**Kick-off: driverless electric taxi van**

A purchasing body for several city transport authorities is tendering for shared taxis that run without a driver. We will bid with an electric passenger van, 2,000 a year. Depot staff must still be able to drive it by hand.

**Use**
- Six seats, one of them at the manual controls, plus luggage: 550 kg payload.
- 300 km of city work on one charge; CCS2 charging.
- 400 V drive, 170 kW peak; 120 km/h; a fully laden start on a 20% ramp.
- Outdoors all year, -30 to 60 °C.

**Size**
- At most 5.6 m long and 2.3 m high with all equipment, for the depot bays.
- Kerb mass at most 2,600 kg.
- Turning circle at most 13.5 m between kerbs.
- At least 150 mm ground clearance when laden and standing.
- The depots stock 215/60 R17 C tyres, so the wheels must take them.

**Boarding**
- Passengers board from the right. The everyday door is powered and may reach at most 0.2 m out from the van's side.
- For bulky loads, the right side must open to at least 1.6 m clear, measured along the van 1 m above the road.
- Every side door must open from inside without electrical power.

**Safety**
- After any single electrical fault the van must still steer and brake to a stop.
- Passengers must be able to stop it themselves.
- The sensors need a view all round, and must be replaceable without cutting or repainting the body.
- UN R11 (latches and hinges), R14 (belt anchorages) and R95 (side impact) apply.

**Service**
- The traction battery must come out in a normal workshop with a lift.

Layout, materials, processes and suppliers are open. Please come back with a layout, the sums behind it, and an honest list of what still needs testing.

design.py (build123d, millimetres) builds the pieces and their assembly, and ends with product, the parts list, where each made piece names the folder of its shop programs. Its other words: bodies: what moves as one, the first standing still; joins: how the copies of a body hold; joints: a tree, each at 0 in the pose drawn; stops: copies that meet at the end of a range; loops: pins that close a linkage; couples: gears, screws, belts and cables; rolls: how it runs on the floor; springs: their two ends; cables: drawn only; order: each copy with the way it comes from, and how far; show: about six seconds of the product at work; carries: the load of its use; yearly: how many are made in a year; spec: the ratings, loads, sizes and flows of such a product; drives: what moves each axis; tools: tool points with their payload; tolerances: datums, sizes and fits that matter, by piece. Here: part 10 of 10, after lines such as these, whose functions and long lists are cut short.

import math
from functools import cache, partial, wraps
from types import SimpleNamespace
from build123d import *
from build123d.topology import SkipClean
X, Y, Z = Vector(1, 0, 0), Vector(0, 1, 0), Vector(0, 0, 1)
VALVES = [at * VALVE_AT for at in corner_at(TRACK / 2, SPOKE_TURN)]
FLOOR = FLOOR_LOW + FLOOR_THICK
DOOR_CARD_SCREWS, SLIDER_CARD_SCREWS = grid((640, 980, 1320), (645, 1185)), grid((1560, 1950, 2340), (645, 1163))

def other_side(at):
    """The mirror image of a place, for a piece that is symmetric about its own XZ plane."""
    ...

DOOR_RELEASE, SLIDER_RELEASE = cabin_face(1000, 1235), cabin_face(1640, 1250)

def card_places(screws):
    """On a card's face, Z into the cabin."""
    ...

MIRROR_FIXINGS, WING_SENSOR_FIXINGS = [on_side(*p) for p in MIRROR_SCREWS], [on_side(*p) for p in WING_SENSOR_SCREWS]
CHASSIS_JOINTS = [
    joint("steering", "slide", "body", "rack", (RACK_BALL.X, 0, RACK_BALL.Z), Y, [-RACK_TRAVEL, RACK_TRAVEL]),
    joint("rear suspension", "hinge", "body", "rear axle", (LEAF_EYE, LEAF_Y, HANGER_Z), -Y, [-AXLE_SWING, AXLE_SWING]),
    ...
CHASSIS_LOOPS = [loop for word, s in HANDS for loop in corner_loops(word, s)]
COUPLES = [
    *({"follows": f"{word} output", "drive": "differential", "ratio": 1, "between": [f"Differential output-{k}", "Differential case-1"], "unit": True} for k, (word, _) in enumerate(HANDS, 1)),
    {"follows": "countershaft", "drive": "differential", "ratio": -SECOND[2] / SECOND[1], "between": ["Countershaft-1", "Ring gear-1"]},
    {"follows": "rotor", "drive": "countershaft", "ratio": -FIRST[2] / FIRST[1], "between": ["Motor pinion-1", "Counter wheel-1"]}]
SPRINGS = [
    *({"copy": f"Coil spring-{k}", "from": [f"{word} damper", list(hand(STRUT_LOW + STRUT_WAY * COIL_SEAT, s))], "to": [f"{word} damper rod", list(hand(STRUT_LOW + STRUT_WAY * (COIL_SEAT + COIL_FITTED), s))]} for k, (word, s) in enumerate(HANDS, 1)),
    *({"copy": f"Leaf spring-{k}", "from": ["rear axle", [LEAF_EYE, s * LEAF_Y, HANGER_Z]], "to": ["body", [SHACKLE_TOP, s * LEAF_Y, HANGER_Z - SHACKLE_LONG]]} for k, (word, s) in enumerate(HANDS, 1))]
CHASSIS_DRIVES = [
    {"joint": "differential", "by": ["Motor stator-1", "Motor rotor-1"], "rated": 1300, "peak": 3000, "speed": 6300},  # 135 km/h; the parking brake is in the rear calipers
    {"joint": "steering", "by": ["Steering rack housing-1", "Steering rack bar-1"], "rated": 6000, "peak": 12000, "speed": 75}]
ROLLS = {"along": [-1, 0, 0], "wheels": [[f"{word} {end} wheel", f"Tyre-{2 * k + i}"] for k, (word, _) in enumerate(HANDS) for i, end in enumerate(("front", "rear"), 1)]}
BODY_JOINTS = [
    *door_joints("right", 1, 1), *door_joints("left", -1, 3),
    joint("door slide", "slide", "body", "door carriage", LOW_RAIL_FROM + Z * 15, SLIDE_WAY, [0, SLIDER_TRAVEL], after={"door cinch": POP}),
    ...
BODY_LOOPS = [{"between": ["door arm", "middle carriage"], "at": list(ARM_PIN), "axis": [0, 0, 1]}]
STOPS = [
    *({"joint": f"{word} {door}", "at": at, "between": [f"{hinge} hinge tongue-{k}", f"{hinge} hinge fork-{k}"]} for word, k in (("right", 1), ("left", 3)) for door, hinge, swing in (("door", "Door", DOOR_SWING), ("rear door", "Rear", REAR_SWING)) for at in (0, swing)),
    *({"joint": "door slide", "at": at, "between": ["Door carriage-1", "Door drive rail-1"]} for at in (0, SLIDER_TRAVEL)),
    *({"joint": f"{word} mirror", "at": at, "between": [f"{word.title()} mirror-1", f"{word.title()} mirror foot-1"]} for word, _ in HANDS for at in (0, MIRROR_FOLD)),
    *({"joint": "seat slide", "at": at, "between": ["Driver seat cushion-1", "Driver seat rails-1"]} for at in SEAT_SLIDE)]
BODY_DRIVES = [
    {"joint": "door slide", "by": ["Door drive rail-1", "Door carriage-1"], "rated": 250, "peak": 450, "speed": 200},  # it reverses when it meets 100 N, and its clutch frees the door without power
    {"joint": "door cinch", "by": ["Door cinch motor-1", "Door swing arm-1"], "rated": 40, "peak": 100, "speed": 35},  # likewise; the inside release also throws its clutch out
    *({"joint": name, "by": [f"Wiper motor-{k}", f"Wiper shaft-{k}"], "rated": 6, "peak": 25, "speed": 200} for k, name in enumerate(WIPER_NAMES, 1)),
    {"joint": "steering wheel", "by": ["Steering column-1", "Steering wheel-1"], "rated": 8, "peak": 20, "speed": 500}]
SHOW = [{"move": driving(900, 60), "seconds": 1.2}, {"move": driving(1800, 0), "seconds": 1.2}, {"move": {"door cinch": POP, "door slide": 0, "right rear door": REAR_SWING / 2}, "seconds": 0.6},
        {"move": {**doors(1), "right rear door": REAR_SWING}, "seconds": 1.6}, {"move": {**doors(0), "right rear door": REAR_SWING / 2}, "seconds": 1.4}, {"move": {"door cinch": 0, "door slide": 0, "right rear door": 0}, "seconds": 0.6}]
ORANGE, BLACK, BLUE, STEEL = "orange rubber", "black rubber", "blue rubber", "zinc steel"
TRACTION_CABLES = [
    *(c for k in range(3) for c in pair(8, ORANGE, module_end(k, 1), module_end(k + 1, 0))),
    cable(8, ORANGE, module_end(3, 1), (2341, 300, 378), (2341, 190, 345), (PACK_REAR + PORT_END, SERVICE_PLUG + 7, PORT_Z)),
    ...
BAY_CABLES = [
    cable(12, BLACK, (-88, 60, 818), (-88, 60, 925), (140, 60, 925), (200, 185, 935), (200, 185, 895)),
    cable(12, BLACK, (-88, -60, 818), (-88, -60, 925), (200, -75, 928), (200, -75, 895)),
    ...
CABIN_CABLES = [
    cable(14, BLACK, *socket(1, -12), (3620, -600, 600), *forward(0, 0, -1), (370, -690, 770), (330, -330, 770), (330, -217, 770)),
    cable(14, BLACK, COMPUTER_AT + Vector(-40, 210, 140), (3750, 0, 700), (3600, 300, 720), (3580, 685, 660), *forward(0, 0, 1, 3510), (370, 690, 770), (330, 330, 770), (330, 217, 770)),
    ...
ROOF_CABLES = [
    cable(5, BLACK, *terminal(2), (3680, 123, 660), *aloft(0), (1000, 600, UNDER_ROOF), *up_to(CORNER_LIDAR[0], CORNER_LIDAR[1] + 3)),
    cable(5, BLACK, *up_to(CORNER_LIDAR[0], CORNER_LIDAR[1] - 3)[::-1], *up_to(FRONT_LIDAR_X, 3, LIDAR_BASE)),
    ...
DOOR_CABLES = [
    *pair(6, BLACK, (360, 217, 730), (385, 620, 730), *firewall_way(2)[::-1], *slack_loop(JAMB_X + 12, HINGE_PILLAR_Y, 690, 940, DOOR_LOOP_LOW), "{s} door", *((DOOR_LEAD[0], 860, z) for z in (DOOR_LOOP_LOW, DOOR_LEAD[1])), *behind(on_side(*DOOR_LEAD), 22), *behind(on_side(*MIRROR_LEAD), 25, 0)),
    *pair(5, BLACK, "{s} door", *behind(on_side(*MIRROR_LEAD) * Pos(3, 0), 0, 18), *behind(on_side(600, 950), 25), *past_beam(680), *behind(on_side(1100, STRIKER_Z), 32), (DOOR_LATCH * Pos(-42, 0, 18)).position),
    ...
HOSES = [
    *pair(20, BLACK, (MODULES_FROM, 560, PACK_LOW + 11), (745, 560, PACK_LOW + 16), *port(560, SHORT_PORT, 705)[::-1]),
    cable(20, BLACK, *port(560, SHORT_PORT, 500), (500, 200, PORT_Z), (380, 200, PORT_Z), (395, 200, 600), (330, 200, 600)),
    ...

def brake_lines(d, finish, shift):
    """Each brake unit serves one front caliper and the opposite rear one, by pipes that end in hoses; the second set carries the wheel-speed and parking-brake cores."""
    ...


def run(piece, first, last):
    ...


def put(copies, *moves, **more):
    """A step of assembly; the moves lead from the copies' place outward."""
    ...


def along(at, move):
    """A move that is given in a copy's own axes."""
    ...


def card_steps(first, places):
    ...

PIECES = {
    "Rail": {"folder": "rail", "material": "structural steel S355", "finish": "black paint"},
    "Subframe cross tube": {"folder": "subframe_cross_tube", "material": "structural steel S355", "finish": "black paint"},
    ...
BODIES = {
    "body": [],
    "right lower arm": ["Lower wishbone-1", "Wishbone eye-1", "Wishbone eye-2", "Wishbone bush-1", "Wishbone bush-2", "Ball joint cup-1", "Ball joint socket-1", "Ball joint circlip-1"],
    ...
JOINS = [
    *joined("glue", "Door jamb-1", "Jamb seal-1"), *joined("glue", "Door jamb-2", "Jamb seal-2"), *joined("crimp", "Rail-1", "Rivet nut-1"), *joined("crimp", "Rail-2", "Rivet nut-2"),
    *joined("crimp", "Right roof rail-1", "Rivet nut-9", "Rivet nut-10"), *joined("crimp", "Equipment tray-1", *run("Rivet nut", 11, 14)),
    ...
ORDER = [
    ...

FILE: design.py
    {"group": "left door", "steps": [
        put(["Left door inner-1"]), put(["Front door beam-2"], [0, -120, 0]), put(["Left door skin-1"], [0, -270, 0]), put(["Door hinge fork-3", "Door hinge tongue-3"], [-170, 0, 0]),
        put(["Door hinge fork-4", "Door hinge tongue-4"], [0, 240, 0]), put(["Door latch-2"], [0, -7, 0], [0, 0, 170], [0, 260, 0]), put(["Latch screw, thread lock-3", "Latch screw, thread lock-4"], [0, 229.6, 13.59]),
        put(["Inside release-2"], [0, 170, 0]), put(["Release screw-3", "Release screw-4"], along(other_side(DOOR_RELEASE), Z * 180)), put(["Lead grommet-2"], [0.92, 219.72, -11.1]),
        put(["Door handle-2"], [0, -60, 0]), put(["Handle screw, thread lock-3", "Handle screw, thread lock-4"], [2.47, 237.38, -35.25]), put(["Left door pane-1"], [0, 0, 620]), put(["Left pane surround-1"], [0, -60, 0]), put(["Left mirror foot-1", "Left mirror-1"], [0, -200, 0]),
        *(put([f"Mirror screw-{k}"], along(other_side(at), Z * -200)) for k, at in enumerate(MIRROR_FIXINGS, 3)), put(["Left door card-1"], [0, 220, 0]), *card_steps(7, map(other_side, card_places(DOOR_CARD_SCREWS)))]},
    put(["@left door"], [0, -30, 0], [-40, 0, 0], [0, -270, 0]), put(["Hinge bolt, thread lock-1", "Hinge bolt, thread lock-2"], [0, -200, 0], [3630, 0, 0]), put(["Hinge bolt, thread lock-5"], [0, 200, 0], [20, 0, 0], [0, 600, 0], [3610, 0, 0]),
    put(["Hinge bolt, thread lock-6"], [0, 900, 0], [3630, 0, 0]), put(["Hinge bolt, thread lock-3", "Hinge bolt, thread lock-4"], [0, -140, 0], [160, 0, 0], [0, 0, 450], [-1580, 0, 0]),
    put(["Hinge bolt, thread lock-7", "Hinge bolt, thread lock-8"], [0, 140, 0], [160, 0, 0], [0, 0, 450], [-1580, 0, 0]),
    {"group": "right rear door", "steps": [
        put(["Rear door inner-1"]), put(["Rear door skin-1"], [0, 660, 0]), put(["Rear hinge fork-1", "Rear hinge tongue-1"], [0, 0, 1180]),
        put(["Rear hinge fork-2", "Rear hinge tongue-2"], [0, 0, 330]), put(["Door latch-4"], [5, 0, 0], [-3, 0, 280], [-230, 0, 0]), put(["Latch screw, thread lock-7", "Latch screw, thread lock-8"], [-209.93, 0, 5.31]),
        put(["Door handle-4"], [0, 0, 820]), put(["Handle screw, thread lock-7", "Handle screw, thread lock-8"], [-237.7, 0, -33.14]), put(["Rear pane-1"], [0, 0, 650])]},
    put(["@right rear door"], [250, 0, 0]),
    {"group": "left rear door", "steps": [
        put(["Rear door inner-2"]), put(["Rear door skin-2"], [0, -660, 0]), put(["Rear hinge fork-3", "Rear hinge tongue-3"], [0, 0, 1180]),
        put(["Rear hinge fork-4", "Rear hinge tongue-4"], [0, 0, 330]), put(["Door latch-5"], [5, 0, 0], [-3, 0, 280], [-230, 0, 0]), put(["Latch screw, thread lock-9", "Latch screw, thread lock-10"], [-209.93, 0, 5.31]),
        put(["Rear meeting seal-1"], [-250, 0, 0]), put(["Door handle-5"], [0, 0, 820]), put(["Handle screw, thread lock-9", "Handle screw, thread lock-10"], [-237.7, 0, -33.14]), put(["Rear pane-2"], [0, 0, 650])]},
    put(["@left rear door"], [290, 0, 0]), put(["Right sill seal-1"], in_place="threaded"), put(["Left sill seal-1"], in_place="threaded"), put(["Service hatch-1"], [0, 0, 20], [-20, 0, 0], [0, 0, 900]), put([*run("Hatch screw", 1, 6)], [0, 0, 30]), {"group": "windscreen", "steps": [put(["Windscreen-1"]), put(["Screen camera-1"], [60, 0, -80])]}, put(["@windscreen"], [-150, 0, 40], [0, 0, 800]),
    put(["Right triangle pane-1"], [0, 0, 700]), put(["Right quarter pane-1"], [0, 0, 850]), put(["Left triangle pane-1"], [0, 0, 700]), put(["Left quarter pane-1"], [0, 0, 850]),
    put(["Middle pane-1"], [0, 0, 850]), put(["Left wiper-1"], [-634.1, -111.42, 752.07]), put(["Right wiper-1"], [-710.29, 85.72, 754.81]),
    {"group": "right front wheel", "steps": [
        put(["Wheel-1"]), put(["Tyre valve-1"], along(VALVES[0], Z * -70)), put(["Tyre-1"], [0, 0, 590])]},
    put(["@right front wheel"], [0, 370, 0]),
    {"group": "left front wheel", "steps": [
        put(["Wheel-3"]), put(["Tyre valve-3"], along(VALVES[2], Z * -70)), put(["Tyre-3"], [0, 0, 590])]},
    put(["@left front wheel"], [0, -370, 0]),
    {"group": "right rear wheel", "steps": [
        put(["Wheel-2"]), put(["Tyre valve-2"], along(VALVES[1], Z * -70)), put(["Tyre-2"], [0, 0, 590])]},
    put(["@right rear wheel"], [0, 370, 0]),
    {"group": "left rear wheel", "steps": [
        put(["Wheel-4"]), put(["Tyre valve-4"], along(VALVES[3], Z * -70)), put(["Tyre-4"], [0, 0, 590])]},
    put(["@left rear wheel"], [0, -370, 0]), put([*run("Wheel bolt", 1, 12)], [0, 240, 0]), put([*run("Wheel bolt", 13, 24)], [0, -240, 0]), put(["Centre cap-1", "Centre cap-2"], [0, 210, 0]),
    put(["Centre cap-3", "Centre cap-4"], [0, -210, 0]),
]

product = {
    "name": "Driverless electric taxi van",
    "yearly": 2000,
    "pieces": PIECES,
    "bodies": BODIES,
    "joins": JOINS,
    "joints": CHASSIS_JOINTS + BODY_JOINTS,
    "loops": CHASSIS_LOOPS + BODY_LOOPS,
    "couples": COUPLES,
    "stops": STOPS,
    "springs": SPRINGS,
    "drives": CHASSIS_DRIVES + BODY_DRIVES,
    "rolls": ROLLS,
    # 400 V, 520 A peak: eight modules in series, with the service plug in their middle, through the fuse, contactors and bulkhead connectors to the inverter (traction motor, resolver), and from
    #   its studs to the charger, whose fused outlets feed the compressor (10 A), the cabin heater (13 A) and the battery's heater (13 A). The charge port reaches the charger by two DC cores
    #   (250 A) and an AC cable. Green straps bond each case to the body.
    # 12 V A and B, 180 A each: one converter, battery and fuse box each, with the body as return. Each feeds one winding of the steering rack (75 A, with its encoder), one brake unit
    #   (50 A; wheel-speed sensors, parking brakes) and one input of the computer (64 A), whose fused outlet feeds the supply board (14 A) from either. A also feeds the blower, both pumps,
    #   the sliding door and the right side; B the fan, washer, horn, battery controller and the left side.
    # Supply board: J2 front lidars, J3 rear lidar, J4 side sensors, J5 the stop buttons of both roof consoles and the dashboard in series, J6 contactor coils. Each button drops the relay, and with it
    #   both contactors; steering and brakes keep their 12 V, and the computer brings the van to rest.
    # The computer's bus reaches inverter, rack, brake units, column, pedals, display, radars, cameras, parking sensors and lamps; Ethernet and coax (blue) the roof and the windscreen's camera.
    "cables": [*TRACTION_CABLES, *BAY_CABLES, *CABIN_CABLES, *ROOF_CABLES, *DOOR_CABLES, *HOSES, *brake_lines(6, STEEL, 0), *brake_lines(5, BLACK, 12)],
    "tools": [{"on": "Middle floor-1", "at": [2300, 0, FLOOR], "payload_kg": 550}],
    "carries": [*({"on": [seat], "newtons": 800} for seat in ("Driver seat cushion-1", "Seat-1", "Seat-2")), {"on": ["Bench-1"], "newtons": 2400}, {"on": ["Rear floor-1"], "newtons": 600}],
    "tolerances": {"together": [["Gear case", "Gear case cover"]]},
    "order": ORDER,  # long seals are laid in by hand ("threaded"); the hinges' door halves are welded on before the paint, though listed later
    "show": SHOW,
    "spec": {"grams": 2300000, "size": [5018, None, None], "volts": 400, "watts": 170000, "use": "vehicle, outdoor", "celsius": [-30, 60]},
}
